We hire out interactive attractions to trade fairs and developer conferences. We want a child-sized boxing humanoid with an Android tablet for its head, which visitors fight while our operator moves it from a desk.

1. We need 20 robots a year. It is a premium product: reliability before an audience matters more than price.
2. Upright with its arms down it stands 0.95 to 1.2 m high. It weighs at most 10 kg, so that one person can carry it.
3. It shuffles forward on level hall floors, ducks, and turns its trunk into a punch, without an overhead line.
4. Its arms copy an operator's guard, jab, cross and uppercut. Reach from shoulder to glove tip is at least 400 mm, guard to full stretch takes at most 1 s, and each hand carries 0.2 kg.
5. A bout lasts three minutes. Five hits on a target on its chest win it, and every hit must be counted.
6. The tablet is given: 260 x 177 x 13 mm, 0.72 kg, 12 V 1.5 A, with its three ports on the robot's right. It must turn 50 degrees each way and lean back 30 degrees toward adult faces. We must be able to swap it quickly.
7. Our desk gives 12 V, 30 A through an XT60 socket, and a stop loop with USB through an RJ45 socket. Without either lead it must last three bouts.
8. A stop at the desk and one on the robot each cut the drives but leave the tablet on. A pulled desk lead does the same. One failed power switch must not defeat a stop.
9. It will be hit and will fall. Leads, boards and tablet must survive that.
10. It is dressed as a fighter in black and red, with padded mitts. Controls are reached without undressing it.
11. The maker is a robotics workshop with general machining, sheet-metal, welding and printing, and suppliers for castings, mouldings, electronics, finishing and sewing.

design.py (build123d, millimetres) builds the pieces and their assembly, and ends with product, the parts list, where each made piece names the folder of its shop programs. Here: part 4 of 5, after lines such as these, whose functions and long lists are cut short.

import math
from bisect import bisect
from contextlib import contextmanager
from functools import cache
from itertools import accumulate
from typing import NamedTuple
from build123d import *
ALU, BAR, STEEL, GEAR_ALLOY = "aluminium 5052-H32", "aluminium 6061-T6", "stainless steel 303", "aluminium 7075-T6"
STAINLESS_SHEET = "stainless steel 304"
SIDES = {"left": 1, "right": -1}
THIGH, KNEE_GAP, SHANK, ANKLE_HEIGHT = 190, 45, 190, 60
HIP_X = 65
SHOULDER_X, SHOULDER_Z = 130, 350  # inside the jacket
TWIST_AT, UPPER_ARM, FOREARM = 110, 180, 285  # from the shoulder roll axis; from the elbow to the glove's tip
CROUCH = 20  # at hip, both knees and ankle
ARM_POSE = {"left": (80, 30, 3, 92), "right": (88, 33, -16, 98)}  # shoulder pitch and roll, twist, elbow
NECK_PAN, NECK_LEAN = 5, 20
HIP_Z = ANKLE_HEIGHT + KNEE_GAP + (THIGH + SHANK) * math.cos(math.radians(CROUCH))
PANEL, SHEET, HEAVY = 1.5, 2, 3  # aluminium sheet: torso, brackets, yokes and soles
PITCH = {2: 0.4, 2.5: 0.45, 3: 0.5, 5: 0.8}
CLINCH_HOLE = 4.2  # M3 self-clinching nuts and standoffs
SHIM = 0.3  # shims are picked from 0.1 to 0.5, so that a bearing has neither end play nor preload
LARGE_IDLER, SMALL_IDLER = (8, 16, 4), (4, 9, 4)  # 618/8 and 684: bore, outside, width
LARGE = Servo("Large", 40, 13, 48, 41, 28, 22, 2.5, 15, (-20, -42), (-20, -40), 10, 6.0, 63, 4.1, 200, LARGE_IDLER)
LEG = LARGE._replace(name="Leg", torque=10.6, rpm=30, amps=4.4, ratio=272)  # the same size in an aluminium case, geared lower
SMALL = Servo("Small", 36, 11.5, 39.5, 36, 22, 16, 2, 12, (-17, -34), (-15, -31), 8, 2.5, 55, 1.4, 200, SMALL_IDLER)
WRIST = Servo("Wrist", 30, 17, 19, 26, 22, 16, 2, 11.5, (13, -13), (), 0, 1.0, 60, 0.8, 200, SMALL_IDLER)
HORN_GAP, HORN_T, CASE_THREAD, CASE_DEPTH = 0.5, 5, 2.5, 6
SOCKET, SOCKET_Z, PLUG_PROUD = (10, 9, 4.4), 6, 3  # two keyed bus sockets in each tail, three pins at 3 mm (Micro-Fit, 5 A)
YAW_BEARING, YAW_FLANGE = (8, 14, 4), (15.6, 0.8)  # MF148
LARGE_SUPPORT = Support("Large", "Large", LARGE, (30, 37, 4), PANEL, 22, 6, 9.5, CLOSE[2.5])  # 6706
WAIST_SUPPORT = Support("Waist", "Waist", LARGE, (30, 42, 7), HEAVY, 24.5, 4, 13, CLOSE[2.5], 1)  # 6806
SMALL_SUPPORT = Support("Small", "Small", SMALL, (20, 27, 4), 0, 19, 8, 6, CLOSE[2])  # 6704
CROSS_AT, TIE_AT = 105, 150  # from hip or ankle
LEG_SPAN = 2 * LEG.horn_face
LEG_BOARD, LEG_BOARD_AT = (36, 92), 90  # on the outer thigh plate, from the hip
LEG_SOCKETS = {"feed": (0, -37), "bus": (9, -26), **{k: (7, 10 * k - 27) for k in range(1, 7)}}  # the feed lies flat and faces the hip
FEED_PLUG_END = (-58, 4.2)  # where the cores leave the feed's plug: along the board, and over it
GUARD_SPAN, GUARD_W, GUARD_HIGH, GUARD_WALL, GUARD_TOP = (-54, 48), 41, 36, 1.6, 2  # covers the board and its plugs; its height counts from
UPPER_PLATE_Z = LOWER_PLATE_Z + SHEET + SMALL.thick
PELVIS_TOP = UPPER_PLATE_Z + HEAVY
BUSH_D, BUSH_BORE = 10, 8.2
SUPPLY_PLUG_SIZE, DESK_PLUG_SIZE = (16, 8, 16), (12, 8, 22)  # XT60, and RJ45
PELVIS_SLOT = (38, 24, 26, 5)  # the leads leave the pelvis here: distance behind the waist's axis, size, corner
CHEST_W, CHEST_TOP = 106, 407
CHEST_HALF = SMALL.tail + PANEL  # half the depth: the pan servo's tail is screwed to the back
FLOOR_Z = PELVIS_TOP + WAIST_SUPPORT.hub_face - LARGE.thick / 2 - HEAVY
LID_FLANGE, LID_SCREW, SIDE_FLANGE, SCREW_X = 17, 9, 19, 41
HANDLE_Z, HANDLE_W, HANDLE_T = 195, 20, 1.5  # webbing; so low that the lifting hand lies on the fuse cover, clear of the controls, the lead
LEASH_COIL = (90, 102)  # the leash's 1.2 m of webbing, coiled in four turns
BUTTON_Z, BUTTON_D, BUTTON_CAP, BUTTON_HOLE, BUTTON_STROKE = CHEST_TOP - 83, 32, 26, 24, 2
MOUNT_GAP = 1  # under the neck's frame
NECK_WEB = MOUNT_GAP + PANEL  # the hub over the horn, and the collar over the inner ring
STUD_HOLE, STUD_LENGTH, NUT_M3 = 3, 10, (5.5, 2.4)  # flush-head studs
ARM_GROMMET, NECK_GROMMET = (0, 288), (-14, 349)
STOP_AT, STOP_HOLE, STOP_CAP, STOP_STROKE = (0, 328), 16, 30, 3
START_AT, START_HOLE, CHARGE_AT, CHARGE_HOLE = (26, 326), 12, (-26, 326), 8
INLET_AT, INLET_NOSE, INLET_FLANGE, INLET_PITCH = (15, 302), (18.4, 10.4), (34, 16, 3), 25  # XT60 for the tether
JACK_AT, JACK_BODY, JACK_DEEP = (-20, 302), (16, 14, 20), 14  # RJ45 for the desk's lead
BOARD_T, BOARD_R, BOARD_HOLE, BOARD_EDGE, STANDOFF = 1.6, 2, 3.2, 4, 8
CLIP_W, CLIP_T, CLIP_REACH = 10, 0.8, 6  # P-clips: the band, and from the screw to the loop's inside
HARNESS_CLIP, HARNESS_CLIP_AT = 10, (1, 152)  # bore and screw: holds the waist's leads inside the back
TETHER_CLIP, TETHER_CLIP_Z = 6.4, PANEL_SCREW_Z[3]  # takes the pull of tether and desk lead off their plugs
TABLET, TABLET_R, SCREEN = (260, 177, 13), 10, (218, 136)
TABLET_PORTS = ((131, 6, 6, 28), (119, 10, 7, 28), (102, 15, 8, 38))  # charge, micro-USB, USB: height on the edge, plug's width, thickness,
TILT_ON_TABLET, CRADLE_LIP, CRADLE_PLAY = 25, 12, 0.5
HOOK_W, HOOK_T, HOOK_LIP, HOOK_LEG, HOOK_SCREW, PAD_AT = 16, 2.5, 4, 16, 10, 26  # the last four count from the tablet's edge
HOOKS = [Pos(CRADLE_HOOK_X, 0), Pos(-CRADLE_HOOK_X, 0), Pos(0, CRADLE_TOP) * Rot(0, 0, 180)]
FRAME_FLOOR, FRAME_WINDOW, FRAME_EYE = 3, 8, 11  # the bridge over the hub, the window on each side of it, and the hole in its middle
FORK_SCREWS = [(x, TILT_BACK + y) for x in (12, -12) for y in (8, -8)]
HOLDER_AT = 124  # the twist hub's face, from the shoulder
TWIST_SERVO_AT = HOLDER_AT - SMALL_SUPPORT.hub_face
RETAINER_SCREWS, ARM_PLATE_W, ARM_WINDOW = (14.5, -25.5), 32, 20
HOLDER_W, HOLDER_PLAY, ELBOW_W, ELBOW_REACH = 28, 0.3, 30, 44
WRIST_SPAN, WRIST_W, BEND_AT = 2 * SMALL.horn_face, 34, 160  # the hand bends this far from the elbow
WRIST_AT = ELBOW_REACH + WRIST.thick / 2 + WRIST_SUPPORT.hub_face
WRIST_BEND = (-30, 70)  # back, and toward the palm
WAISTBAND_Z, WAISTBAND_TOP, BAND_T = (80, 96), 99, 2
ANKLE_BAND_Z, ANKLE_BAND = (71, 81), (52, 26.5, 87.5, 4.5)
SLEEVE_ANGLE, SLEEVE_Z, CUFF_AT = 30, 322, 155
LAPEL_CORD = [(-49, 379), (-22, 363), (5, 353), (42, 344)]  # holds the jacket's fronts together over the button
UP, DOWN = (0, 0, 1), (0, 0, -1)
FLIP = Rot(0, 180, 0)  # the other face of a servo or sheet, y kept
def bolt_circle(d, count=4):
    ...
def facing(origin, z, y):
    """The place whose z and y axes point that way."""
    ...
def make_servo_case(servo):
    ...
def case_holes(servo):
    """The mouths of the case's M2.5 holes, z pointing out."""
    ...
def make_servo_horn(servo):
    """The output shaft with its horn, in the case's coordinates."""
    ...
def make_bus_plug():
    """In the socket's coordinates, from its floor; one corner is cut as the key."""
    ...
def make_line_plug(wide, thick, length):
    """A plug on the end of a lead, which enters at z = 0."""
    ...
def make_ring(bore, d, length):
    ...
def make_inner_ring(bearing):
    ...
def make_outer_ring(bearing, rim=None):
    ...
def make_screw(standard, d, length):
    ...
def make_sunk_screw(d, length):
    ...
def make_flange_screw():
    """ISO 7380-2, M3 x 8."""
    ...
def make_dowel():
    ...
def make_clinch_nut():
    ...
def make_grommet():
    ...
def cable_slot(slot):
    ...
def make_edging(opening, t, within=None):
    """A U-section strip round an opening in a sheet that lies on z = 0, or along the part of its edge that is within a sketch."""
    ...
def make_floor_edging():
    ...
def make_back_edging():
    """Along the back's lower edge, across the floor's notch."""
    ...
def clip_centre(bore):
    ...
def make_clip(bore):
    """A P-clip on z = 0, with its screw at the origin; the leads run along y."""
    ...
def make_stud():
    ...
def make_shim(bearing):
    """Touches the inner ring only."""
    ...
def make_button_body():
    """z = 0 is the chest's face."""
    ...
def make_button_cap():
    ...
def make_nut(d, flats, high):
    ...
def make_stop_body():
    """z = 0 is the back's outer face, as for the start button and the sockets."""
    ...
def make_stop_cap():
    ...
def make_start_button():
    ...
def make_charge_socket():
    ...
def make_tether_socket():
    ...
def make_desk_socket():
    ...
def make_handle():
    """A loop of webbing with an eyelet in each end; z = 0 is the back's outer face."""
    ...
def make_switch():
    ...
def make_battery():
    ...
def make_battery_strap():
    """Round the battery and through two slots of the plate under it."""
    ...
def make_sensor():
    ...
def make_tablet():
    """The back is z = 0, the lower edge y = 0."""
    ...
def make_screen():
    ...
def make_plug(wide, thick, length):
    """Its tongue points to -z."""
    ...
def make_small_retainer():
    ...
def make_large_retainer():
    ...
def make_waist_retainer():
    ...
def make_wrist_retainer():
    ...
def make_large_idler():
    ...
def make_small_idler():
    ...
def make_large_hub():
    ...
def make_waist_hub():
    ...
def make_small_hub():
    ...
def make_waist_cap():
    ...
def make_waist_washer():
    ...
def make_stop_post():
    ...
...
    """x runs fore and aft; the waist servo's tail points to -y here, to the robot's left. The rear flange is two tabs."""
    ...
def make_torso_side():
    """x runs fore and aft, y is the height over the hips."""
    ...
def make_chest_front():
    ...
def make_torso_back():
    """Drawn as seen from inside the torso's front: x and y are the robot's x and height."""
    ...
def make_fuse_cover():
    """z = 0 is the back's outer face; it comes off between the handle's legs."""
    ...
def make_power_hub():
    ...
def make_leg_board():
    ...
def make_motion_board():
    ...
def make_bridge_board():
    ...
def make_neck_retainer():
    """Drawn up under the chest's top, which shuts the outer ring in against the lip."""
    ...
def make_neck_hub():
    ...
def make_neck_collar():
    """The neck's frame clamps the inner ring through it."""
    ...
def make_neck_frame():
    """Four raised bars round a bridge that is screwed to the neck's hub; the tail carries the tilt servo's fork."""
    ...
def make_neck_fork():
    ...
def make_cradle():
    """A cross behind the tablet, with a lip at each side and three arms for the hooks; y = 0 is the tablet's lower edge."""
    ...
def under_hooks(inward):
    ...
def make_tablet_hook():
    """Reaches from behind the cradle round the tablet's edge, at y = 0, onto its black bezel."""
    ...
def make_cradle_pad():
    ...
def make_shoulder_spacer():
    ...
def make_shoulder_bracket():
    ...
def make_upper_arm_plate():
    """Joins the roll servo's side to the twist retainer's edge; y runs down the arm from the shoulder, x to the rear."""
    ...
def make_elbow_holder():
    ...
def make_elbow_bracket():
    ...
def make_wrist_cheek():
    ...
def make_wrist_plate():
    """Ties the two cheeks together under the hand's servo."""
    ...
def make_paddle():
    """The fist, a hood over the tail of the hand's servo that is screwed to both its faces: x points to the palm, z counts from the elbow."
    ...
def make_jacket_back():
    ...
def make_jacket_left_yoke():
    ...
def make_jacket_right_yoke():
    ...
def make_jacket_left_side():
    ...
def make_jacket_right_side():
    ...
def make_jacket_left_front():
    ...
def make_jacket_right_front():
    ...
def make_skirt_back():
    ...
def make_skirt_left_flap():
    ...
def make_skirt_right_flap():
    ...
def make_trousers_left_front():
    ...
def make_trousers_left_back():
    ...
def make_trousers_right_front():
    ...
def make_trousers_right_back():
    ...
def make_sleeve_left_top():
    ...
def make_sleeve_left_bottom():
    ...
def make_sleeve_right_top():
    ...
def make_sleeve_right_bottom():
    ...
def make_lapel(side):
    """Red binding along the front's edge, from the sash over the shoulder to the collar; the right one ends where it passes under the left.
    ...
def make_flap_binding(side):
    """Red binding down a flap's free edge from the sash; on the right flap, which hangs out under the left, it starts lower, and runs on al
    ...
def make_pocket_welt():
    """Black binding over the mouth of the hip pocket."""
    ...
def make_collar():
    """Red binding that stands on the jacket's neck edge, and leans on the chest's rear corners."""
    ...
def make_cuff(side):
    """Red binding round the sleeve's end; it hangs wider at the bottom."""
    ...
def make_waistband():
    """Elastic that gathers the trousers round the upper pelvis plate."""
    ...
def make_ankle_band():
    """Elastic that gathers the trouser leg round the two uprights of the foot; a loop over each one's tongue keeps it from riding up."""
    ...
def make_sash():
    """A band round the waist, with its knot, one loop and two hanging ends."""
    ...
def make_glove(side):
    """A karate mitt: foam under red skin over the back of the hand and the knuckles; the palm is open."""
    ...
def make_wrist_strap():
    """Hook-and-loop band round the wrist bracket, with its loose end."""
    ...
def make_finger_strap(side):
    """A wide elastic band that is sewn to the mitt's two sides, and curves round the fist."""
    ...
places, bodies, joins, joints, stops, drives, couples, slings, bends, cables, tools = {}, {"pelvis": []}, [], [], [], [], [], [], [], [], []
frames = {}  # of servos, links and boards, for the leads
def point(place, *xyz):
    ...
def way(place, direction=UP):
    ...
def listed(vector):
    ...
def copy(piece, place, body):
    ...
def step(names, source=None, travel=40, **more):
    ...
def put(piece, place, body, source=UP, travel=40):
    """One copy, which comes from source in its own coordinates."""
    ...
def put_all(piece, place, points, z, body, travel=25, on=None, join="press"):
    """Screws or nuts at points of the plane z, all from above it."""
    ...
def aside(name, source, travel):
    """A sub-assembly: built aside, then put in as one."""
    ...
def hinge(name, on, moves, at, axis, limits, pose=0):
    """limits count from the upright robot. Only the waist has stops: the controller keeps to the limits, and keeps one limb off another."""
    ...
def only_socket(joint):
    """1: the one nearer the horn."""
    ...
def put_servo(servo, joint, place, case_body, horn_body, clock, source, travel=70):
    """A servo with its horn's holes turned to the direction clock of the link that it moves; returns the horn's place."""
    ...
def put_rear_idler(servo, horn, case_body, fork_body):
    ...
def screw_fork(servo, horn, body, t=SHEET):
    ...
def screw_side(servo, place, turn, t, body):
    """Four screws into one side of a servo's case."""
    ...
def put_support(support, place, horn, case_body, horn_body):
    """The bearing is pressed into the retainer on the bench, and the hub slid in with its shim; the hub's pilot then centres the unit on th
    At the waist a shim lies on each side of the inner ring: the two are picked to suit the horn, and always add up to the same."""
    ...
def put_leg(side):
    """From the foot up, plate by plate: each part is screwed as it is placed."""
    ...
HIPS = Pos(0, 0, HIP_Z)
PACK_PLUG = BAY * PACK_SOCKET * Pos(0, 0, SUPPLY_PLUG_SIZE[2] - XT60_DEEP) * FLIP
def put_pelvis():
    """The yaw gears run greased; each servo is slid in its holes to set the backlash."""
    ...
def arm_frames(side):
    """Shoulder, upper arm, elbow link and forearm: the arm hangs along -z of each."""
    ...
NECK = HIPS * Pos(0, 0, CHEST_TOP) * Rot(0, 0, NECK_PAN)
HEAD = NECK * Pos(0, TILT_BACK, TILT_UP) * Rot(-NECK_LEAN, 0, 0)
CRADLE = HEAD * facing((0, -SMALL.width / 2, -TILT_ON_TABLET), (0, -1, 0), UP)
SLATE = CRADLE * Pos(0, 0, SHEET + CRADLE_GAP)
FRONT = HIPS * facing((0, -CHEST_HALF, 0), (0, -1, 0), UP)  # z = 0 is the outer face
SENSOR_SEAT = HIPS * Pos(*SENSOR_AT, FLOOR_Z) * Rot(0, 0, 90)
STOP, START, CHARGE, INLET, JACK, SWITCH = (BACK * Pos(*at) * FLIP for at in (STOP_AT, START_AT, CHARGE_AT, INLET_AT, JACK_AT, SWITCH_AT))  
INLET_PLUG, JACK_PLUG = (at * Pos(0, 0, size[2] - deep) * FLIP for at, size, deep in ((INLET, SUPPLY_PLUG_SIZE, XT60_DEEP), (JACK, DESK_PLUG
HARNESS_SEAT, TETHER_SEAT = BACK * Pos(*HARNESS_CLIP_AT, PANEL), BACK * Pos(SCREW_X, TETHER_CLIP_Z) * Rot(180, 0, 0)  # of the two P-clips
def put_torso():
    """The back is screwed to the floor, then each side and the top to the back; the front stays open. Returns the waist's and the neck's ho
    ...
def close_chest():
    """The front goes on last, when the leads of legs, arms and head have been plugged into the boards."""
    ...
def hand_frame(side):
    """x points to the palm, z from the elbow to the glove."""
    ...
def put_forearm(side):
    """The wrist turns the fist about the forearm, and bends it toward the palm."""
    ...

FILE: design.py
def put_arm(side):
    s, (pitch, roll, twist, elbow) = SIDES[side], ARM_POSE[side]
    shoulder, upper, link, fore = arm_frames(side)
    bracket, arm, holder, forearm = (f"{side} {name}" for name in ("shoulder", "upper arm", "elbow link", "forearm"))
    hand = hand_frame(side)
    with aside(f"{side} arm unit", way(shoulder, (s, 0, 0)), 90):
        twist_servo = upper * facing((0, 0, -TWIST_SERVO_AT), DOWN, (0, -1, 0))
        twist_horn = put_servo(SMALL, f"{side} arm twist", twist_servo, arm, holder, way(link, (0, 1, 0)), DOWN, 110)
        put_support(SMALL_SUPPORT, twist_servo, twist_horn, arm, holder)
        for k in (1, -1):
            put("Upper arm plate", upper * facing((k * (LARGE.width + SHEET) / 2 + SHEET / 2, 0, 0), (-1, 0, 0), DOWN), arm, (0, 0, -k))
            put_all("Screw M3x8", twist_servo * facing((0, 0, 0), (k, 0, 0), UP), [(k * y, (SMALL.thick + SMALL_SUPPORT.thick) / 2) for y in RETAINER_SCREWS], LARGE.width / 2 + SHEET, arm)
        roll_servo = upper * facing((0, 0, 0), (0, -1, 0), UP)
        roll_horn = put_servo(LARGE, f"{side} shoulder roll", roll_servo, arm, bracket, way(shoulder), (0, 1, 0))
        put_rear_idler(LARGE, roll_horn, arm, bracket)
        for turn in (90, -90):
            screw_side(LARGE, roll_servo, turn, SHEET, arm)
        put("Elbow holder", link * facing((0, 0, -HOLDER_AT), DOWN, (1, 0, 0)), holder)
        put_all("Sunk screw M2x12", twist_horn, bolt_circle(SMALL.circle), SMALL_SUPPORT.hub_face + SHEET, holder, 22)
        elbow_servo = link * facing((0, 0, -UPPER_ARM), (s, 0, 0), DOWN)
        elbow_horn = put_servo(SMALL, f"{side} elbow", elbow_servo, holder, forearm, way(fore), (0, 1, 0))
        put_rear_idler(SMALL, elbow_horn, holder, forearm)
        for turn in (90, -90):
            screw_side(SMALL, elbow_servo, turn, SHEET + HOLDER_PLAY / 2, holder)
        with aside(f"{forearm} unit", way(hand), 70):
            put_forearm(side)
        screw_fork(SMALL, elbow_horn, forearm)
    screw_fork(LARGE, roll_horn, bracket)
    hinge(f"{side} shoulder pitch", "torso", bracket, shoulder.position, (-1, 0, 0), (-45, 170), pitch)
    hinge(f"{side} shoulder roll", bracket, arm, shoulder.position, way(shoulder, (0, -s, 0)), (0, 100), roll)
    hinge(f"{side} arm twist", arm, holder, point(upper, 0, 0, -TWIST_AT), way(upper, (0, 0, s)), (-90, 90), twist)
    hinge(f"{side} elbow", holder, forearm, fore.position, way(link, (-1, 0, 0)), (0, 130), elbow)
    hinge(f"{side} wrist turn", forearm, f"{side} wrist", point(hand, 0, 0, WRIST_AT), way(hand, (0, 0, s)), (-90, 90))
    hinge(f"{side} wrist bend", f"{side} wrist", f"{side} hand", point(hand, 0, 0, BEND_AT), way(hand, (0, 1, 0)), WRIST_BEND)


def put_head(pan_horn):
    """The tablet slides down into the two lower hooks, and the upper one shuts it in against the foam."""
    def put_hook(at):
        put("Tablet hook", CRADLE * at, "head", (0, -1, 0), 20)
        put_all("Screw M3x6", CRADLE * at * FLIP, [(0, HOOK_SCREW)], HOOK_T, "head")

    put("Neck collar", pan_horn * Pos(0, 0, SMALL.horn_face), "neck")
    put("Neck frame", NECK * Pos(0, 0, MOUNT_GAP), "neck")
    put_all("Screw M2x10", pan_horn, bolt_circle(SMALL.circle), SMALL.horn_face + NECK_WEB + FRAME_FLOOR, "neck")
    put("Neck fork", NECK * Pos(0, 0, MOUNT_GAP + FRAME_FLOOR), "neck")
    put_all("Sunk screw M2.5x6", NECK, FORK_SCREWS, MOUNT_GAP + FRAME_FLOOR + HEAVY, "neck")
    with aside("cradle unit", way(HEAD), 70):
        cradle = put("Cradle", CRADLE, "head")
        put_all("Press nut M3", CRADLE, under_hooks(HOOK_SCREW), SHEET, "head", on=cradle)
        servo = HEAD * facing((0, 0, 0), (1, 0, 0), DOWN)
        horn = put_servo(SMALL, "neck tilt", servo, "head", "neck", UP, (-1, 0, 0))
        put_all("Screw M2.5x6", CRADLE, [(x, TILT_ON_TABLET - y) for y, x in SMALL.side_holes], SHEET, "head")
        put_rear_idler(SMALL, horn, "head", "neck")
        put_all("Cradle pad", CRADLE, under_hooks(PAD_AT), SHEET, "head", on=cradle, join="glue")
        for at in HOOKS[:2]:
            put_hook(at)
    screw_fork(SMALL, horn, "neck", HEAVY)
    tablet = copy("Tablet", SLATE, "head")
    step([tablet, copy("Screen", SLATE * Pos(0, TABLET[1] / 2, TABLET[2]), "head")], path=[listed(way(SLATE, (0, HOOK_LIP + 2, 0))), listed(way(SLATE, (0, 0, 40)))])
    put_hook(HOOKS[2])
    for piece, (y, *_) in zip(("Charge plug", "Micro USB plug", "USB plug"), TABLET_PORTS):
        joins.append([put(piece, port(y), "head", travel=20), tablet, "press"])  # held by the sockets' springs
    hinge("neck pan", "torso", "neck", NECK.position, UP, (-60, 60), NECK_PAN)
    hinge("neck tilt", "neck", "head", HEAD.position, way(HEAD, (1, 0, 0)), (-20, 20))


def port(y):
    return SLATE * facing((-TABLET[0] / 2, y, TABLET[2] / 2 + 0.5), (-1, 0, 0), UP)


def sleeve_frame(side):
    return HIPS * Pos(SIDES[side] * SHOULDER_X, 0, SLEEVE_Z) * Rot(0, 0, SIDES[side] * SLEEVE_ANGLE)


def put_cloth(piece, place, body, sewn_to=(), between=None):
    """A limp piece of the costume."""
    name = copy(piece, place, body)
    step([name], in_place="opened")
    joins.extend([name, other, "sew"] for other in sewn_to)
    if between:
        slings.append([name, *between])
    return name


def put_band(piece, place, body, around):
    name = copy(piece, place, body)
    step([name], in_place="wound")
    joins.append([name, around, "tie"])
    return name


def pushes(panel, link, *pieces):
    bends.extend([panel, name] for name in bodies[link] if name.rsplit("-", 1)[0] in pieces)


def dress():
    band = put_band("Waistband", HIPS * Pos(0, 0, WAISTBAND_Z[0]), "pelvis", "Upper pelvis plate-1")
    for k, (side, s) in enumerate(SIDES.items(), 1):
        put_band("Ankle band", Pos(s * HIP_X, 0, ANKLE_BAND_Z[0]), f"{side} foot", f"Ankle yoke-{2 * k}")
        front = put_cloth(f"Trousers {side} front", Pos(), "pelvis", [band], ("pelvis", f"{side} foot"))
        for panel in (front, put_cloth(f"Trousers {side} back", Pos(), "pelvis", [band, front], ("pelvis", f"{side} foot"))):
            pushes(panel, f"{side} ankle", "Leg servo", "Insert")
        pushes(front, f"{side} shank", "Leg horn", "Large idler")
    joins.extend([f"Trousers left {half}-1", f"Trousers right {half}-1", "sew"] for half in ("front", "back"))  # the crotch seam
    put_cloth("Pocket welt", Pos(), "pelvis", ["Trousers right back-1"])
    back = put_cloth("Jacket back", HIPS, "torso")
    yokes = {side: put_cloth(f"Jacket {side} yoke", HIPS, "torso", [back]) for side in SIDES}
    put_cloth("Collar", HIPS, "torso", yokes.values())
    for side in SIDES:
        flank, arm = put_cloth(f"Jacket {side} side", HIPS, "torso", [back, yokes[side]]), f"{side} upper arm"
        put_cloth(f"Lapel {side}", HIPS, "torso", [put_cloth(f"Jacket {side} front", HIPS, "torso", [flank])])
        # The sleeve is sewn into the armhole and lies loose on the arm; it hangs between torso and arm
        top = put_cloth(f"Sleeve {side} top", sleeve_frame(side), arm, [], ("torso", arm))
        bottom = put_cloth(f"Sleeve {side} bottom", sleeve_frame(side), arm, [top, flank, yokes[side]], ("torso", arm))
        pushes(top, f"{side} shoulder", "Large horn", "Large hub", "Shoulder spacer", "Shoulder bracket")
        put_cloth(f"Cuff {side}", sleeve_frame(side), arm, [top, bottom])
    # The skirt is sewn to the jacket's waist and lies on the waistband; the sash holds it there
    tail = put_cloth("Skirt back", HIPS, "pelvis", [back], ("pelvis", "torso"))
    for side in ("right", "left"):
        put_cloth(f"Flap binding {side}", HIPS, "pelvis", [put_cloth(f"Skirt {side} flap", HIPS, "pelvis", [tail], ("pelvis", "torso"))])
    sash = copy("Sash", HIPS, "pelvis")
    step([sash], in_place="tied")
    joins.append([sash, tail, "sew"])  # tacked at the back, knotted in front
    slings.append([sash, "pelvis", "torso"])
    for k, side in enumerate(SIDES, 1):
        hand, body = hand_frame(side), f"{side} hand"
        glove, fingers = copy(f"Glove {side}", hand, body), copy(f"Finger strap {side}", hand, body)
        step([glove, fingers], way(hand), 130)
        joins.append([fingers, f"Paddle-{k}", "tie"])
        put_band("Wrist strap", hand, f"{side} wrist", f"Wrist cheek-{2 * k}")
        tools.append({"on": glove, "at": listed(point(hand, 20, 0, FOREARM - 30)), "payload_kg": 0.2})


SUPPLY_PLUG = facing((96, -214, SUPPLY_PLUG_SIZE[1] / 2), (1, -1, 0), UP)
DESK_PLUG = facing((246, -200, DESK_PLUG_SIZE[1] / 2), (1, -8, 0), UP)
LOOP_PLUG = facing((170, -262, DESK_PLUG_SIZE[1] / 2), (1, -2, 0), UP)
LEASH = Pos(-60, -220)


def lay_out():
    """Every machine screw is set with medium thread-locker."""
    put_pelvis()
    for side, s in SIDES.items():
        with aside(f"{side} leg", DOWN, 70):
            put_leg(side)
        put("Screw M5x8", HIPS * Pos(s * HIP_X, 0, PELVIS_TOP + YAW_FLANGE[1]), f"{side} hip yoke")  # its head bears on the inner ring alone
    with aside("torso unit", UP, 40):
        waist_horn, pan_horn = put_torso()
    put_all("Sunk screw M2.5x20", waist_horn, bolt_circle(LARGE.circle), WAIST_SUPPORT.hub_face + HEAVY, "pelvis", 22)
    for side in SIDES:
        put_arm(side)
    put_head(pan_horn)
    close_chest()
    dress()
    for piece, place, socket_name in (("Supply plug", INLET_PLUG, "Tether socket-1"), ("Desk plug", JACK_PLUG, "Desk socket-1")):
        joins.append([put(piece, place, "torso", DOWN, 20), socket_name, "press"])  # held by its contacts' springs or its latch
    put("Supply plug", SUPPLY_PLUG, "pelvis", (0, 1, 0))
    put("Desk plug", DESK_PLUG, "pelvis", (0, 1, 0))
    put("Loop plug", LOOP_PLUG, "pelvis", (0, 1, 0))
    put("Leash", LEASH, "pelvis")
    wire()


# ================================================================ leads
# A servo lead has three thin-walled cores of 0.5 mm2, for 5 A; a supply core is 2.5 mm2, for 30 A.
BUS_D, CORE_D, WIRE_D, POWER_D, USB_D, SIGNAL_D = 3, 1.4, 1.2, 3, 2.6, 2.4  # servo lead and one core of it, hook-up wire, supply core, tablet leads, signal leads
BLACK, RED, PALE = "black rubber", "#c8242c rubber", "#cfcdc0 rubber"
FLOOR = Pos()
# The leads across the waist stand in two rows: radius, and degrees from the rear toward the right, at the floor; their place in the P-clip
FEED_LANES = {"left": ((31.5, 11, 3.1, 0), (34.2, 13.8, 1.55, 2.7), (34.2, 9.4, 3.6, 2.2)), "right": ((31.5, 22.3, -1.55, -2.7), (34.2, 19.5, 0, 0), (34.2, 29.5, -3.6, 2.2))}  # plus, ground and bus
PACK_LANES, YAW_LANE = ((31.5, 27.9, -3.1, 0), (34.2, 25.1, -1.55, 2.7)), (31.5, 16.6, 1.55, -2.7)
SLOT_SHIFT = (8, 4)  # from the floor down to the pelvis's slot


def via(body, place, *points):
    return [(body, point(place, *p), None) for p in points]


def end(body, place, xyz, outward):
    """A lead's end, and the way in which the lead leaves it."""
    return [(body, point(place, *xyz), way(place, outward))]


def straight(body, place, direction, *points):
    """Places that a lead passes in a set direction, as in a clip."""
    return [spot for p in points for spot in end(body, place, p, -Vector(direction))]


def servo_plug(joint, k=None, pin=0):
    body, place, servo = frames[joint]
    return end(body, place, (pin, -servo.tail - PLUG_PROUD, (k or only_socket(joint)) * SOCKET_Z), (0, -1, 0))


def socket(board, name, dx=0, dy=0):
    body, place, sockets = frames[board]
    return end(body, place, (sockets[name][0] + dx, sockets[name][1] + dy, BOARD_T), UP)


def lead(d, finish, *runs):
    spots, through = [spot for run in runs for spot in run], []
    for k, (body, at, outward) in enumerate(spots):
        before, after = at - spots[max(k - 1, 0)][1], spots[min(k + 1, len(spots) - 1)][1] - at
        heading = outward * (-1 if k else 1) if outward else sum((v.normalized() for v in (before, after) if v.length), Vector()).normalized()
        through.append([body, [round(v, 1) for v in at], listed(heading)])
    cables.append({"d": d, "finish": finish, "through": through})


def in_torso(*points):
    return via("torso", HIPS, *points)


def down_the_waist(r, angle, dx, dy):
    """From the P-clip the leads hang free through the floor's lined notch, and slide in the pelvis's slot; their slack in the pelvis gives the 18 mm that the waist's turn takes."""
    x, y = -r * math.sin(math.radians(angle)), r * math.cos(math.radians(angle))
    cx, _, cy = clip_centre(HARNESS_CLIP)
    clip = via("torso", HARNESS_SEAT, (cx + dx, 17, cy - dy + 7)) + straight("torso", HARNESS_SEAT, (0, -1, 0), *[(cx + dx, k * CLIP_W / 2, cy - dy) for k in (1, -1)])
    return clip + via("pelvis", HIPS, (x, y, FLOOR_Z + 12), (x, y, FLOOR_Z - 1), (x + SLOT_SHIFT[0], y + SLOT_SHIFT[1], UPPER_PLATE_Z + 1))

def wire_leg(side):
    """Each servo has a lead of its own from the leg's board. They are tied to the outer plates through the slots, and cross each joint over its axis."""
    s, board, knee = SIDES[side], f"{side} thigh board", f"{side} knee"
    upper, lower = (Pos(frames[f"{side} {name} knee"][1].position) for name in ("upper", "lower"))

    def run(body, place, *points):
        return via(f"{side} {body}", place, *[(s * x, y, z) for x, y, z in points])

    def thigh(*points):
        return run("thigh", frames[f"{side} thigh"], *points)

    def onto_block(body, at, up, lane):
        """From the pitch axis back along the roll servo, and round its tail."""
        return run(body, Pos(s * HIP_X, 0, at), (31, 16, up * lane), (28, 36 + lane, up * (14 + lane)), (26, 40 + lane, up * 46), (17, 40 + lane, up * 66))

    def under_guard(number, y, out):
        """Up from its socket, and along under the guard's top in the lane y to the end out."""
        at, high = LEG_BOARD_AT + LEG_SOCKETS[number][1], LEG_SPAN / 2 + GUARD_HIGH - GUARD_TOP - 2.5
        along = math.copysign(1, out - at)
        return (socket(board, number) + thigh((high - 9, -s * LEG_SOCKETS[number][0], -at))
                + straight(f"{side} thigh", frames[f"{side} thigh"], (0, 0, -along), (s * high, y, -at - 11 * along)) + thigh((high - 1.5, y, -out)))

    for number, name, lane in ((1, "hip roll", 2), (2, "hip pitch", -2)):
        turn = run("hip", HIPS * Pos(s * HIP_X, 0), (7, 20, -68)) if name == "hip pitch" else []
        lead(BUS_D, BLACK, under_guard(number, -s * (10 - 4 * number), LEG_BOARD_AT + GUARD_SPAN[0]), thigh((49, lane - 3, -18), (37, lane, -2)), onto_block("hip", HIP_Z, -1, -lane), turn, servo_plug(f"{side} {name}"))
    for k, name in enumerate(("upper knee", "lower knee", "ankle pitch", "ankle roll")):
        y = 3.2 * k - 5
        start = under_guard(6 - k if s > 0 else 3 + k, y, LEG_BOARD_AT + GUARD_SPAN[1] + 2) + thigh((44, y, -156), (33, y, -172), (31, y, -THIGH + 4))
        if name == "upper knee":
            lead(BUS_D, BLACK, start, run("knee", upper, (30, -22, 2), (26, -38, 20), (15, -50, 26), (7, -62, 13)), servo_plug(f"{side} {name}"))
        elif name == "lower knee":
            lead(BUS_D, BLACK, start, run("knee", lower, (30, -14, 24), (28.5, -34, -14), (16, -51, -27), (7, -62, -13)), servo_plug(f"{side} {name}"))
        else:
            lane = 2 if name == "ankle roll" else -2
            turn = run("ankle", Pos(s * HIP_X, 0, ANKLE_HEIGHT), (7, 20, 68)) if name == "ankle pitch" else []
            lead(BUS_D, BLACK, start, run("knee", lower, (31, y, KNEE_GAP / 2)), run("shank", frames[f"{side} shank"], (31, y, SHANK - 4), (32, y, TIE_AT), (32, y, CROSS_AT), (31, lane, 14)),
                 onto_block("ankle", ANKLE_HEIGHT, 1, -lane), turn, servo_plug(f"{side} {name}"))
    # The feed leaves the pelvis at the rear, and hangs in a bight outside the hip for its three axes.
    for k, (d, finish) in enumerate(((POWER_D, RED), (POWER_D, BLACK), (WIRE_D, PALE))):
        pin = 3.6 * (1 - 2 * k)
        if k < 2:
            first = socket("Power hub", f"{side} leg", 0, pin) + in_torso((s * 26, 8, 224 + pin), (s * 17, -2 + 3 * k, 212), (s * 8 - 4, 3 + 3 * k, 192))
            last = thigh((42, 16, -8 - 5 * k), (40, s * pin, -20)) + straight(*frames[board][:2], (0, 1, 0), (-pin, FEED_PLUG_END[0], BOARD_T + FEED_PLUG_END[1]), (-pin, LEG_SOCKETS["feed"][1], BOARD_T + POWER_D / 2))
        else:
            first = socket("Power hub", f"{side} bus") + in_torso((s * 27, 14, 239), (s * 15, 2, 222), (s * 12 - 2, 6, 194))
            last = thigh((45, 14, -16), (48, -s * 6, -32), (48, -s * 8, -56)) + socket(board, "bus")
        lead(d, finish, first, down_the_waist(*FEED_LANES[side][k]),
             via("pelvis", HIPS, (s * (5 - 2 * k) - 2, 44, 78 - 4 * k), (s * 16, 59.5, 72 - 4 * k), (s * 44, 63, 65 - 4 * k), (s * 78, 54, 60 - 4 * k)),
             via("pelvis", HIPS, (s * 104, 52, 26 - 3 * k)), thigh((50, 58 - 3 * k, -14), (48, 38 - 3 * k, -22 - 3 * k)), last)


def wire_arm(side):
    """The pitch and the roll servo have a lead each; the four small servos share a third, which runs as loose cores from the elbow on."""
    s, arm, hand = SIDES[side], f"{side} upper arm", hand_frame(side)
    _, upper, link, _ = arm_frames(side)
    y, z = ARM_GROMMET

    def armpit(k):
        return in_torso(*[(s * x, v + k, w) for x, v, w in ((CHEST_W / 2 - 8, y, z), (CHEST_W / 2 + 3, y, z), (66, -2, 278), (71, -13, 266), (77, -25, 277), (89, -22, 298), (112, -12, 302))])

    lead(BUS_D, BLACK, socket("Power hub", f"{side} shoulder pitch"), in_torso((s * 10, 10, 269), (s * 22, 0, 284)), servo_plug(f"{side} shoulder pitch"))
    lead(BUS_D, BLACK, socket("Power hub", f"{side} shoulder roll"), in_torso((s * 20, 10, 268), (s * 32, 3, 282)), armpit(2),
         via(arm, upper, (0, 38, -48), (0, 20, -66)), servo_plug(f"{side} shoulder roll"))
    lead(BUS_D, BLACK, socket("Power hub", f"{side} arm"), in_torso((s * 23, 6, 246), (s * 30, -4, 276)), armpit(-2),
         via(arm, upper, (s * 5, 42, -46), (s * 5, 56, -72)), servo_plug(f"{side} arm twist", -1))
    lead(BUS_D, BLACK, servo_plug(f"{side} arm twist", 1), via(arm, upper, (0, 62, -110), (s * 8, 58, -132)),
         via(f"{side} elbow link", link, (s * 26, 22, -134), (s * 26, 2, -132), (s * 13, 0, -130.5)), servo_plug(f"{side} elbow", 1))
    for k, finish in ((1, RED), (0, BLACK), (-1, BLACK)):
        x = k * CORE_D
        lead(CORE_D, finish, servo_plug(f"{side} elbow", -1, 2 * x),
             via(f"{side} elbow link", link, (-s * 13, 2 * x, -131), (-s * 22, 12 + x, -133), (-s * 14 + x, 26, -146), (x, 26, -172), (x, 18, -198)),
             via(f"{side} forearm", hand, (x, s * 24, 18), (x, s * 21, 44), (14, s * 20, 50 + x), (28, s * 12, 51 + x), (31, s * 4, 51 + x)), servo_plug(f"{side} wrist turn", -1, 2 * x))
        lead(CORE_D, finish, servo_plug(f"{side} wrist turn", 1, 2 * x), via(f"{side} forearm", hand, (30, 8, 60 + x), (20, 26, 52 + x), (2, 32, 58 + x), (-6, 33, 76 + x)),
             via(f"{side} wrist", hand, (2, 32, 96 + x), (16, 31, 112 + x), (23, 19 + x, 140)),
             via(f"{side} hand", hand, (22, 13 + x, 170), (22, 11 + x, 200), (16, 8 + x, 213), (6 + x, 6, 214)), servo_plug(f"{side} wrist bend", pin=2 * x))


def neck_grommet(dx, dz):
    """Up between the shoulder servos, and out through the torso's back."""
    x, z = NECK_GROMMET[0] + dx, NECK_GROMMET[1] + dz
    return in_torso((dx - 3, 2 - dz, 300), (dx - 3, 2 - dz, 333), (dx - 5, 19, z - 2), (x, CHEST_HALF - 6, z), (x, CHEST_HALF + 2, z), (x, CHEST_HALF + 10 - dz, z + 12))


def wire_trunk():
    lead(BUS_D, BLACK, socket("Power hub", "waist"), in_torso((14, 4, 228), (20, -6, 200), (32, -6, 168), (52, -6, 160), (63, -3, 149)), servo_plug("waist"))
    lead(BUS_D, BLACK, socket("Power hub", "neck"), in_torso((0, 6, 248)), neck_grommet(3, 0), in_torso((-7, 54, 371)), servo_plug("neck pan", -1))
    lead(BUS_D, BLACK, servo_plug("neck pan", 1), in_torso((11, 52, 385), (20, 50, 378), (31, 48, 377), (41, 47, 388)), via("neck", NECK, (38, 44, 8)), via("head", HEAD, (32, 8, 40), (18, 2, 56)), servo_plug("neck tilt"))
    lead(BUS_D, BLACK, socket("Power hub", "yaw"), in_torso((-13, 10, 252), (-8, 0, 232), (-6, 4, 192)), down_the_waist(*YAW_LANE), via("pelvis", HIPS, (-2, 39, 82), (12, 53, 81), (26, 52.5, 78)), servo_plug("left hip yaw", -1))
    lead(BUS_D, BLACK, servo_plug("left hip yaw", 1), via("pelvis", HIPS, (22, 55, 64), (0, 56, 63), (-22, 55, 72)), servo_plug("right hip yaw"))


def wire_tablet():
    """The three leads loop out from the tablet's right edge, and go down behind the neck."""
    loops = ([(-180, 125, 5), (-186, 113, 2), (-184, 98, -2), (-175, 76, -8), (-160, 47, -16), (-139, 30, -22), (-110, 18, -28)],
             [(-184, 113, 7), (-195, 104, 3), (-189, 95, -4), (-168, 86, -12), (-144, 73, -18), (-110, 50, -24)],
             [(-181, 90, 3), (-176, 71, -2), (-154, 49, -10), (-128, 29, -18), (-104, 21, -22)])
    inside = (in_torso((-12, 8, 285)) + socket("Power hub", "tablet"),
              in_torso((-10, 5, 274), (-22, 10, 252)) + socket("Bridge board", "service"),
              in_torso((-12, -6, 274), (-24, -11, 252)) + socket("Bridge board", "host"))
    for k, ((y, _, _, length), loop, run, lane) in enumerate(zip(TABLET_PORTS, loops, inside, ((0, 3), (0, -3), (-3, 0)))):
        lead(USB_D, BLACK, end("head", port(y), (0, 0, length), UP), via("head", SLATE, *loop),
             in_torso((-52 + 3 * k, 42 + 2 * k, 424), (-34 + 3 * k, 46, 398)), neck_grommet(*lane)[::-1], run)


def wire_boards():
    lead(SIGNAL_D, BLACK, socket("Power hub", "motion"), in_torso((-2, 14, 278), (24, 14, 254)), socket("Motion board", "hub"))
    lead(SIGNAL_D, BLACK, socket("Motion board", "bridge"), in_torso((0, -22, 204)), socket("Bridge board", "motion"))
    lead(SIGNAL_D, PALE, end("torso", JACK, (-4, -4, -JACK_BODY[2]), DOWN), in_torso((-14, 12, 296), (-6, 9, 289), (-1, 17, 283)), socket("Power hub", "stop"))
    lead(SIGNAL_D, BLACK, end("torso", SENSOR_SEAT, (-7.5, 0, STANDOFF + BOARD_T + 6), UP), in_torso((-30, -28, 156), (10, -20, 180)), socket("Motion board", "sensor"))
    lead(POWER_D, PALE, end("torso", JACK, (4, -4, -JACK_BODY[2]), DOWN), in_torso((-25, 10, 290), (-29, 0, 240), (-28, -6, 198)), socket("Bridge board", "desk"))
    for k, finish in ((1, RED), (-1, BLACK)):
        lead(WIRE_D, finish, end("torso", FRONT, (3 * k, BUTTON_Z, -24), DOWN), in_torso((3 * k, -8, 310), (14 + 2 * k, -14, 266)), socket("Motion board", "button", k))
        lead(WIRE_D, RED, end("torso", SWITCH, (3.5 * k, -2.4, -15), (0, -1, 0)), in_torso((14 - k, 24, 338), (10 - k, 23.5, 318), (5 - k, 17, 304), (7 - k, 18, 286)), socket("Power hub", "switch", -1.25 * k))
        lead(WIRE_D, RED, end("torso", STOP, (3 * k, 0, -27), DOWN), in_torso((5 - 2 * k, 9, 318), (7 - k, 9, 300), (14 - k, 16, 286)), socket("Power hub", "panel", -2 - k))
        lead(WIRE_D, BLACK, end("torso", START, (2.5 * k, -1.4, -13), (0, -1, 0)), in_torso((27 - 2 * k, 23, 312), (26 - k, 21.5, 296), (22 - k, 19, 286)), socket("Power hub", "panel", 2 - k))
        lead(CORE_D, finish, end("torso", CHARGE, (1.5 * k, 0, -13), DOWN), in_torso((-30 - k, 23, 320), (-32, 24 + k, 302), (-31, 19 + k, 276)), socket("Power hub", "charge", 0, 1.25 * k))


def wire_supply():
    """The pack in the pelvis; and the tether, which plugs into the back, runs down under the jacket through its P-clip, and hangs to the floor behind the left leg."""
    def hanging(dx, dy):
        x, _, y = clip_centre(TETHER_CLIP)
        x, y = SCREW_X + x + dx, CHEST_HALF + y + dy
        return (in_torso((41 + dx, 54 + dy, 274), (42 + dx, 52 + dy, 236), (41 + dx, 50 + dy, HANDLE_Z - HANDLE_W / 2))
                + straight("torso", HIPS, DOWN, *[(x, y, TETHER_CLIP_Z + k * CLIP_W / 2) for k in (1, -1)])
                + in_torso((33 + dx, 51 + dy, FLOOR_Z)) + via("pelvis", HIPS, *[(u + dx, v + dy, z) for u, v, z in ((34, 60, 101.5), (35, 71, 90), (37, 88, 60), (39, 103, 34), (44, 109, -4), (50, 124, -42))])
                + via("pelvis", FLOOR, *[(u + dx, v + dy, z) for u, v, z in ((58, 146, 380), (78, 150, 240), (108, 136, 70), (130, 116, 10))]))

    for k, finish, lane in ((1, RED, PACK_LANES[0]), (-1, BLACK, PACK_LANES[1])):
        pin, r = 3.6 * k, POWER_D / 2 * k
        lead(POWER_D, finish, socket("Power hub", "battery", 0, -pin), in_torso((-26, 6, 188 - pin), (-21, -6 + k, 186 - pin), (-11, -7 + k, 182 - pin), (-8 + k, 6, 177 - pin)), down_the_waist(*lane),
             via("pelvis", HIPS, (-9, 40, 72), (-16, 47 - 2 * k, 59), (-34, 48 - 2 * k, 58), *[(x, y, 65 + 2 * k) for x, y in ((-64, 45), (-76, 26), (-78, -8))], (-77, -34, 70 + 3 * k)),
             end("pelvis", PACK_PLUG, (pin, 0, 0), DOWN))
        lead(POWER_D, finish, end("torso", INLET, (pin, 0, -16), DOWN), in_torso((15 - pin, 12, 296), (14 - pin, -6, 262), (20 - pin, -12, 212), (26, 2, 189 - pin)), socket("Power hub", "tether", 0, -pin))
        loop = [(150, 96), (196, 84), (221, 55), (223, 22)], [(212, -10, 20), (184, -27, 50), (130, -44, 81), (80, -56, 85), (51, -67, 73), (42, -89, 50), (48, -140, 14)]
        lead(POWER_D, finish, end("torso", INLET_PLUG, (-pin, 0, 0), DOWN), in_torso((INLET_AT[0] + pin + 8, 61, 296 + r)), hanging(r, 0.9),
             via("pelvis", FLOOR, *[(x, y, POWER_D + r) for x, y in loop[0]], *[(x, y, z + r) for x, y, z in loop[1]], (72 + r, -186, 4)), end("pelvis", SUPPLY_PLUG, (pin, 0, 0), DOWN))
    lead(POWER_D, PALE, end("torso", JACK_PLUG, (0, 0, 0), DOWN), in_torso((-12, 58, 295), (18, 56, 288)), hanging(0, -1.7),
         via("pelvis", FLOOR, *[(x, y, POWER_D / 2) for x, y in ((148, 90), (190, 78), (213, 52), (215, -10), (228, -72), (240, -148))]), end("pelvis", DESK_PLUG, (0, 0, 0), DOWN))


def wire():
    for side in SIDES:
        wire_leg(side)
        wire_arm(side)
    wire_trunk()
    wire_tablet()
    wire_boards()
    wire_supply()
    lead(WIRE_D, "black fabric", in_torso(*[(x, -CHEST_HALF - WIRE_D, z) for x, z in LAPEL_CORD]))


# ================================================================ the parts list
RED_CLOTH = "#d8232a fabric"
TABLET_NAME = "10-inch Android tablet, 12 V 1.5 A"
MITT_NAME = "padded karate mitt with its finger and wrist straps"
STOP_NAME = "emergency stop switch 16 mm with latching mushroom, 12 V 1 A"
SWAY, STRIDE, LIFT, VEER = 46, 50, 20, 6
LEAN, GUARD_TURN, HIP_GIVE = 3, 25, 1.5
BUTTON_NAME = "push button switch 24 mm, 12 V 0.1 A"


def copies(piece, shape):
    return [place * shape for place in places[piece]]


def thread(male, d, pitch, start, end):
    return {"male": male, "d": d, "pitch": pitch, "from": listed(start), "to": listed(end)}


def made(folder, material, finish):
    return {"folder": folder, "material": material, "finish": finish}


def bought(name, material, finish, grams, threads=None):
    return {"bought": name, "material": material, "finish": finish, "grams": grams, **({"threads": threads} if threads else {})}


def binding(length, grams, finish=RED_CLOTH):
    return bought(f"bias binding tape, {length} mm", "fabric", finish, grams)


def servo_name(servo):
    return f"bus servo actuator {servo.torque:g} N m, 12 V {servo.amps:g} A, {servo.ratio}:1, with 12-bit encoder"


def servo_case(servo, grams, material="PA6-GF30", finish="black plastic"):
    return bought(servo_name(servo), material, finish, grams, [thread(False, CASE_THREAD, PITCH[CASE_THREAD], at.position, point(at, 0, 0, -CASE_DEPTH)) for at in case_holes(servo)])


def servo_horn(servo, grams):
    top = servo.horn_face
    return bought(servo_name(servo), BAR, "aluminium", grams, [thread(False, servo.screw, PITCH[servo.screw], (x, y, top), (x, y, top - HORN_T)) for x, y in bolt_circle(servo.circle, 8)])


def leg_angles(side, pelvis, foot, lean):
    """Pelvis and foot are each (x, y, turn, rise) from where they stand on guard; the foot is level, and the pelvis leans toward +x."""
    s = SIDES[side]
    hip, ankle = (Pos(x, y, z + rise) * Rot(0, 0, turn) * Rot(0, tip, 0) * Pos(s * HIP_X, 0)
                  for (x, y, turn, rise), z, tip in ((pelvis, HIP_Z, lean), (foot, ANKLE_HEIGHT, 0)))
    reach = point(ankle.inverse() * hip, 0, 0, 0)
    knees = math.degrees(math.acos((reach.length - KNEE_GAP) / (THIGH + SHANK))) - CROUCH
    ahead, out = math.degrees(math.asin(reach.Y / reach.length)), -s * math.degrees(math.atan2(reach.X, reach.Z))
    angles = {"hip yaw": s * (foot[2] - pelvis[2]), "hip roll": out + s * lean, "hip pitch": knees + ahead,
              "upper knee": knees, "lower knee": knees, "ankle pitch": knees - ahead, "ankle roll": -out}
    return {f"{side} {name}": round(angle, 1) for name, angle in angles.items()}


HOME, AHEAD = (0, 0, 0, 0), (0, -STRIDE, VEER, 0)


def stance(seconds, pelvis=AHEAD, left=AHEAD, right=AHEAD, lean=0, **angles):
    legs = {**leg_angles("left", pelvis, left, lean), **leg_angles("right", pelvis, right, lean)}
    return {"move": {"hit button": 0, **{drive["joint"]: 0 for drive in drives}, **legs, **{name.replace("_", " "): angle for name, angle in angles.items()}}, "seconds": seconds}


def footstep(side, standing):
    """The pelvis sways and leans over the standing foot, and the waist swings both arms over it, which eases the hip; then this foot is lifted and set ahead."""
    s, other = SIDES[side], "right" if side == "left" else "left"
    pelvis, half = (-s * SWAY, standing[1], VEER / 2, 0), (0, -STRIDE / 2, VEER / 2, LIFT)
    guard = {"lean": -s * LEAN, "waist": -s * GUARD_TURN, "neck_pan": s * 20, f"{other}_shoulder_roll": 15}
    moves = [stance(seconds, pelvis, **{side: foot, other: standing}, **guard) for seconds, foot in ((0.9, HOME), (0.4, half), (0.4, AHEAD))]
    moves[1]["move"][f"{other} hip roll"] += HIP_GIVE
    return moves


if __name__ == "__main__":
    lay_out()
    assembly = Compound(children=[
        *copies("Large servo", make_servo_case(LARGE)),  # Large servo
        *copies("Large horn", make_servo_horn(LARGE)),  # Large horn
        *copies("Leg servo", make_servo_case(LEG)),  # Leg servo
        *copies("Leg horn", make_servo_horn(LEG)),  # Leg horn
        *copies("Large idler", make_large_idler()),  # Large idler
        *copies("Large hub", make_large_hub()),  # Large hub
        *copies("Large retainer", make_large_retainer()),  # Large retainer
        *copies("Large support bearing inner", make_inner_ring(LARGE_SUPPORT.bearing)),  # Large support bearing inner
        *copies("Large support bearing outer", make_outer_ring(LARGE_SUPPORT.bearing)),  # Large support bearing outer
        *copies("Waist hub", make_waist_hub()),  # Waist hub
        *copies("Waist retainer", make_waist_retainer()),  # Waist retainer
        *copies("Waist cap", make_waist_cap()),  # Waist cap
        *copies("Waist washer", make_waist_washer()),  # Waist washer
        *copies("Stop post", make_stop_post()),  # Stop post
        *copies("Waist support bearing inner", make_inner_ring(WAIST_SUPPORT.bearing)),  # Waist support bearing inner
        *copies("Waist support bearing outer", make_outer_ring(WAIST_SUPPORT.bearing)),  # Waist support bearing outer
        *copies("Small servo", make_servo_case(SMALL)),  # Small servo
        *copies("Small horn", make_servo_horn(SMALL)),  # Small horn
        *copies("Small idler", make_small_idler()),  # Small idler
        *copies("Small hub", make_small_hub()),  # Small hub
        *copies("Small retainer", make_small_retainer()),  # Small retainer
        *copies("Small support bearing inner", make_inner_ring(SMALL_SUPPORT.bearing)),  # Small support bearing inner
        *copies("Small support bearing outer", make_outer_ring(SMALL_SUPPORT.bearing)),  # Small support bearing outer
        *copies("Wrist servo", make_servo_case(WRIST)),  # Wrist servo
        *copies("Wrist horn", make_servo_horn(WRIST)),  # Wrist horn
        *copies("Wrist retainer", make_wrist_retainer()),  # Wrist retainer
        *copies("Large idler bearing inner", make_inner_ring(LARGE_IDLER)),  # Large idler bearing inner
        *copies("Large idler bearing outer", make_outer_ring(LARGE_IDLER)),  # Large idler bearing outer
        *copies("Small idler bearing inner", make_inner_ring(SMALL_IDLER)),  # Small idler bearing inner
        *copies("Small idler bearing outer", make_outer_ring(SMALL_IDLER)),  # Small idler bearing outer
        *copies("Yaw bearing inner", make_inner_ring(YAW_BEARING)),  # Yaw bearing inner
        *copies("Yaw bearing outer", make_outer_ring(YAW_BEARING, YAW_FLANGE)),  # Yaw bearing outer
        *copies("Insert", make_insert()),  # Insert
        *copies("Cross plate", make_cross_plate()),  # Cross plate
        *copies("Leg tie", make_leg_tie()),  # Leg tie
        *copies("Wrist plate", make_wrist_plate()),  # Wrist plate
        *copies("Spacer", make_spacer()),  # Spacer
        *copies("Shoulder spacer", make_shoulder_spacer()),  # Shoulder spacer
        *copies("Idler pin", make_idler_pin()),  # Idler pin
        *copies("Yaw spindle", make_yaw_spindle()),  # Yaw spindle
        *copies("Yaw bush", make_yaw_bush()),  # Yaw bush
        *copies("Yaw shim", make_ring(BUSH_BORE, BUSH_D, SHIM)),  # Yaw shim
        *copies("Shim 30", make_shim(LARGE_SUPPORT.bearing)),  # Shim 30
        *copies("Shim 20", make_shim(SMALL_SUPPORT.bearing)),  # Shim 20
        *copies("Yaw wheel", make_yaw_wheel()),  # Yaw wheel
        *copies("Yaw pinion", make_yaw_pinion()),  # Yaw pinion
        *copies("Thigh plate", make_thigh_plate()),  # Thigh plate
        *copies("Shank plate", make_shank_plate()),  # Shank plate
        *copies("Knee plate", make_knee_plate()),  # Knee plate
        *copies("Hip yoke", make_hip_yoke()),  # Hip yoke
        *copies("Hip yoke arm", make_hip_yoke_arm()),  # Hip yoke arm
        *copies("Ankle yoke", make_ankle_yoke()),  # Ankle yoke
        *copies("Sole", make_sole()),  # Sole
        *copies("Lower pelvis plate", make_lower_pelvis_plate()),  # Lower pelvis plate
        *copies("Upper pelvis plate", make_upper_pelvis_plate()),  # Upper pelvis plate
        *copies("Torso floor", make_torso_floor()),  # Torso floor
        *copies("Torso side", make_torso_side()),  # Torso side
        *copies("Torso back", make_torso_back()),  # Torso back
        *copies("Chest top", make_chest_top()),  # Chest top
        *copies("Chest front", make_chest_front()),  # Chest front
        *copies("Neck frame", make_neck_frame()),  # Neck frame
        *copies("Neck fork", make_neck_fork()),  # Neck fork
        *copies("Neck retainer", make_neck_retainer()),  # Neck retainer
        *copies("Neck hub", make_neck_hub()),  # Neck hub
        *copies("Neck collar", make_neck_collar()),  # Neck collar
        *copies("Shoulder bracket", make_shoulder_bracket()),  # Shoulder bracket
        *copies("Upper arm plate", make_upper_arm_plate()),  # Upper arm plate
        *copies("Elbow holder", make_elbow_holder()),  # Elbow holder
        *copies("Elbow bracket", make_elbow_bracket()),  # Elbow bracket
        *copies("Wrist cheek", make_wrist_cheek()),  # Wrist cheek
        *copies("Cradle", make_cradle()),  # Cradle
        *copies("Sole pad", make_sole_pad()),  # Sole pad
        *copies("Cradle pad", make_cradle_pad()),  # Cradle pad
        *copies("Paddle", make_paddle()),  # Paddle
        *copies("Tablet hook", make_tablet_hook()),  # Tablet hook
        *copies("Leg guard", make_leg_guard()),  # Leg guard
        *copies("Fuse cover", make_fuse_cover()),  # Fuse cover
        *copies("Power hub", make_power_hub()),  # Power hub
        *copies("Leg board", make_leg_board()),  # Leg board
        *copies("Motion board", make_motion_board()),  # Motion board
        *copies("Bridge board", make_bridge_board()),  # Bridge board
        *copies("Jacket back", make_jacket_back()),  # Jacket back
        *copies("Jacket left yoke", make_jacket_left_yoke()),  # Jacket left yoke
        *copies("Jacket right yoke", make_jacket_right_yoke()),  # Jacket right yoke
        *copies("Jacket left side", make_jacket_left_side()),  # Jacket left side
        *copies("Jacket right side", make_jacket_right_side()),  # Jacket right side
        *copies("Jacket left front", make_jacket_left_front()),  # Jacket left front
        *copies("Sleeve left top", make_sleeve_left_top()),  # Sleeve left top
        *copies("Sleeve left bottom", make_sleeve_left_bottom()),  # Sleeve left bottom
        *copies("Trousers left front", make_trousers_left_front()),  # Trousers left front
        *copies("Trousers left back", make_trousers_left_back()),  # Trousers left back
        *copies("Jacket right front", make_jacket_right_front()),  # Jacket right front
        *copies("Sleeve right top", make_sleeve_right_top()),  # Sleeve right top
        *copies("Sleeve right bottom", make_sleeve_right_bottom()),  # Sleeve right bottom
        *copies("Trousers right front", make_trousers_right_front()),  # Trousers right front
        *copies("Trousers right back", make_trousers_right_back()),  # Trousers right back
        *copies("Skirt left flap", make_skirt_left_flap()),  # Skirt left flap
        *copies("Skirt right flap", make_skirt_right_flap()),  # Skirt right flap
        *copies("Skirt back", make_skirt_back()),  # Skirt back
        *copies("Lapel left", make_lapel("left")),  # Lapel left
        *copies("Cuff left", make_cuff("left")),  # Cuff left
        *copies("Lapel right", make_lapel("right")),  # Lapel right
        *copies("Cuff right", make_cuff("right")),  # Cuff right
        *copies("Collar", make_collar()),  # Collar
        *copies("Flap binding left", make_flap_binding("left")),  # Flap binding left
        *copies("Flap binding right", make_flap_binding("right")),  # Flap binding right
        *copies("Pocket welt", make_pocket_welt()),  # Pocket welt
        *copies("Sash", make_sash()),  # Sash
        *copies("Waistband", make_waistband()),  # Waistband
        *copies("Ankle band", make_ankle_band()),  # Ankle band
        *copies("Glove left", make_glove("left")),  # Glove left
        *copies("Glove right", make_glove("right")),  # Glove right
        *copies("Wrist strap", make_wrist_strap()),  # Wrist strap
        *copies("Finger strap left", make_finger_strap("left")),  # Finger strap left
        *copies("Finger strap right", make_finger_strap("right")),  # Finger strap right
        *copies("Tablet", make_tablet()),  # Tablet
        *copies("Screen", make_screen()),  # Screen
        *copies("Charge plug", make_plug(*TABLET_PORTS[0][1:])),  # Charge plug
        *copies("Micro USB plug", make_plug(*TABLET_PORTS[1][1:])),  # Micro USB plug
        *copies("USB plug", make_plug(*TABLET_PORTS[2][1:])),  # USB plug
        *copies("Button body", make_button_body()),  # Button body
        *copies("Button cap", make_button_cap()),  # Button cap
        *copies("Button nut", make_nut(BUTTON_HOLE, 29, 4)),  # Button nut
        *copies("Main switch", make_switch()),  # Main switch
        *copies("Stop body", make_stop_body()),  # Stop body
        *copies("Stop cap", make_stop_cap()),  # Stop cap
        *copies("Stop nut", make_nut(STOP_HOLE, 19, 3)),  # Stop nut
        *copies("Start button", make_start_button()),  # Start button
        *copies("Charge socket", make_charge_socket()),  # Charge socket
        *copies("Charge nut", make_nut(CHARGE_HOLE, 11, 2)),  # Charge nut
        *copies("Tether socket", make_tether_socket()),  # Tether socket
        *copies("Desk socket", make_desk_socket()),  # Desk socket
        *copies("Handle", make_handle()),  # Handle
        *copies("Leash", make_ring(*LEASH_COIL, HANDLE_W)),  # Leash
        *copies("Battery", make_battery()),  # Battery
        *copies("Battery strap", make_battery_strap()),  # Battery strap
        *copies("Inertial sensor", make_sensor()),  # Inertial sensor
        *copies("Bus plug", make_bus_plug()),  # Bus plug
        *copies("Supply plug", make_line_plug(*SUPPLY_PLUG_SIZE)),  # Supply plug
        *copies("Pack plug", make_line_plug(*SUPPLY_PLUG_SIZE)),  # Pack plug
        *copies("Desk plug", make_line_plug(*DESK_PLUG_SIZE)),  # Desk plug
        *copies("Loop plug", make_line_plug(*DESK_PLUG_SIZE)),  # Loop plug
        *copies("Grommet", make_grommet()),  # Grommet
        *copies("Pelvis edge grommet", make_edging(cable_slot(PELVIS_SLOT), HEAVY)),  # Pelvis edge grommet

        *copies("Floor edge grommet", make_floor_edging()),  # Floor edge grommet
        *copies("Back edge grommet", make_back_edging()),  # Back edge grommet
        *copies("Harness clip", make_clip(HARNESS_CLIP)),  # Harness clip
        *copies("Tether clip", make_clip(TETHER_CLIP)),  # Tether clip
        *copies("Press nut M3", make_clinch_nut()),  # Press nut M3
        *copies("Standoff M3x8", make_ring(3, CLINCH_HOLE, STANDOFF)),  # Standoff M3x8
        *copies("Stud M3x10", make_stud()),  # Stud M3x10
        *copies("Nut M3", make_nut(3, *NUT_M3)),  # Nut M3
        *copies("Dowel", make_dowel()),  # Dowel
        *copies("Flange screw M3x8", make_flange_screw()),  # Flange screw M3x8
        *copies("Sunk screw M2x6", make_sunk_screw(2, 6)),  # Sunk screw M2x6
        *copies("Sunk screw M2x12", make_sunk_screw(2, 12)),  # Sunk screw M2x12
        *copies("Sunk screw M2.5x6", make_sunk_screw(2.5, 6)),  # Sunk screw M2.5x6
        *copies("Sunk screw M2.5x8", make_sunk_screw(2.5, 8)),  # Sunk screw M2.5x8
        *copies("Sunk screw M2.5x16", make_sunk_screw(2.5, 16)),  # Sunk screw M2.5x16
        *copies("Sunk screw M2.5x20", make_sunk_screw(2.5, 20)),  # Sunk screw M2.5x20
        *copies("Sunk screw M3x10", make_sunk_screw(3, 10)),  # Sunk screw M3x10
        *copies("Sunk screw M3x16", make_sunk_screw(3, 16)),  # Sunk screw M3x16
        *copies("Screw M2x10", make_screw("ISO4762", 2, 10)),  # Screw M2x10
        *copies("Screw M2.5x6", make_screw("ISO7380", 2.5, 6)),  # Screw M2.5x6
        *copies("Screw M2.5x8", make_screw("ISO7380", 2.5, 8)),  # Screw M2.5x8
        *copies("Screw M2.5x12", make_screw("ISO7380", 2.5, 12)),  # Screw M2.5x12
        *copies("Screw M3x6", make_screw("ISO7380", 3, 6)),  # Screw M3x6
        *copies("Screw M3x8", make_screw("ISO7380", 3, 8)),  # Screw M3x8
        *copies("Screw M2.5x35", make_screw("ISO4762", 2.5, 35)),  # Screw M2.5x35
        *copies("Screw M5x8", make_screw("ISO7380", 5, 8)),  # Screw M5x8
    ])

    product = {
        "name": "Tablet-headed boxing humanoid",
        "yearly": 20,
        "pieces": {
            "Large servo": servo_case(LARGE, 118),
            "Large horn": servo_horn(LARGE, 8),
            "Leg servo": servo_case(LEG, 157, "aluminium A380", "black paint"),
            "Leg horn": servo_horn(LEG, 8),
            "Large idler": made("large_idler", BAR, "aluminium"),
            "Large hub": made("large_hub", BAR, "aluminium"),
            "Large retainer": made("large_retainer", BAR, "aluminium"),
            "Large support bearing inner": bought("ball bearing 6706, 30 x 37 x 4", "steel", "steel", 3),
            "Large support bearing outer": bought("ball bearing 6706, 30 x 37 x 4", "steel", "steel", 5),
            "Waist hub": made("waist_hub", BAR, "aluminium"),
            "Waist retainer": made("waist_retainer", BAR, "aluminium"),
            "Waist cap": made("waist_cap", ALU, "aluminium"),
            "Waist washer": made("waist_washer", STAINLESS_SHEET, "stainless steel"),
            "Stop post": made("stop_post", BAR, "aluminium"),
            "Waist support bearing inner": bought("ball bearing 6806, 30 x 42 x 7", "steel", "steel", 9),
            "Waist support bearing outer": bought("ball bearing 6806, 30 x 42 x 7", "steel", "steel", 15),
            "Small servo": servo_case(SMALL, 67),
            "Small horn": servo_horn(SMALL, 5),
            "Small idler": made("small_idler", BAR, "aluminium"),
            "Small hub": made("small_hub", BAR, "aluminium"),
            "Small retainer": made("small_retainer", BAR, "aluminium"),
            "Small support bearing inner": bought("ball bearing 6704, 20 x 27 x 4", "steel", "steel", 2),
            "Small support bearing outer": bought("ball bearing 6704, 20 x 27 x 4", "steel", "steel", 3.5),
            "Wrist servo": servo_case(WRIST, 35),
            "Wrist horn": servo_horn(WRIST, 5),
            "Wrist retainer": made("wrist_retainer", BAR, "aluminium"),
            "Large idler bearing inner": bought("ball bearing 618/8, 8 x 16 x 4", "steel", "steel", 1.1),
            "Large idler bearing outer": bought("ball bearing 618/8, 8 x 16 x 4", "steel", "steel", 2.1),
            "Small idler bearing inner": {"bought": "BEARING 684"},
            "Small idler bearing outer": {"bought": "BEARING 684"},
            "Yaw bearing inner": bought("flanged ball bearing MF148, 8 x 14 x 4", "steel", "steel", 0.8),
            "Yaw bearing outer": bought("flanged ball bearing MF148, 8 x 14 x 4", "steel", "steel", 1.4),
            "Insert": made("insert", BAR, "aluminium"),
            "Cross plate": made("cross_plate", BAR, "aluminium"),
            "Leg tie": made("leg_tie", BAR, "aluminium"),
            "Wrist plate": made("wrist_plate", BAR, "aluminium"),
            "Spacer": made("spacer", BAR, "aluminium"),
            "Shoulder spacer": made("shoulder_spacer", BAR, "aluminium"),
            "Idler pin": made("idler_pin", STEEL, "stainless steel"),
            "Yaw spindle": made("yaw_spindle", STEEL, "stainless steel"),
            "Yaw bush": made("yaw_bush", STEEL, "stainless steel"),
            "Yaw shim": bought("shim ring 8.2 x 10 x 0.3", "steel", "steel", 0.06),
            "Shim 30": bought("shim ring 30.1 x 32 x 0.3", "steel", "steel", 0.2),
            "Shim 20": bought("shim ring 20.1 x 22 x 0.3", "steel", "steel", 0.15),
            "Yaw wheel": made("yaw_wheel", GEAR_ALLOY, "grey anodised aluminium"),
            "Yaw pinion": made("yaw_pinion", GEAR_ALLOY, "grey anodised aluminium"),
            "Thigh plate": made("thigh_plate", ALU, "aluminium"),
            "Shank plate": made("shank_plate", ALU, "aluminium"),
            "Knee plate": made("knee_plate", ALU, "aluminium"),
            "Hip yoke": made("hip_yoke", BAR, "aluminium"),
            "Hip yoke arm": made("hip_yoke_arm", ALU, "aluminium"),
            "Ankle yoke": made("ankle_yoke", ALU, "aluminium"),
            "Sole": made("sole", ALU, "aluminium"),
            "Lower pelvis plate": made("lower_pelvis_plate", ALU, "aluminium"),
            "Upper pelvis plate": made("upper_pelvis_plate", ALU, "aluminium"),
            "Torso floor": made("torso_floor", ALU, "aluminium"),
            "Torso side": made("torso_side", ALU, "aluminium"),
            "Torso back": made("torso_back", ALU, "aluminium"),
            "Chest top": made("chest_top", ALU, "aluminium"),
            "Chest front": made("chest_front", ALU, "aluminium"),
            "Neck frame": made("neck_frame", BAR, "aluminium"),
            "Neck fork": made("neck_fork", ALU, "aluminium"),
            "Neck retainer": made("neck_retainer", BAR, "aluminium"),
            "Neck hub": made("neck_hub", BAR, "aluminium"),
            "Neck collar": made("neck_collar", BAR, "aluminium"),
            "Shoulder bracket": made("shoulder_bracket", ALU, "aluminium"),
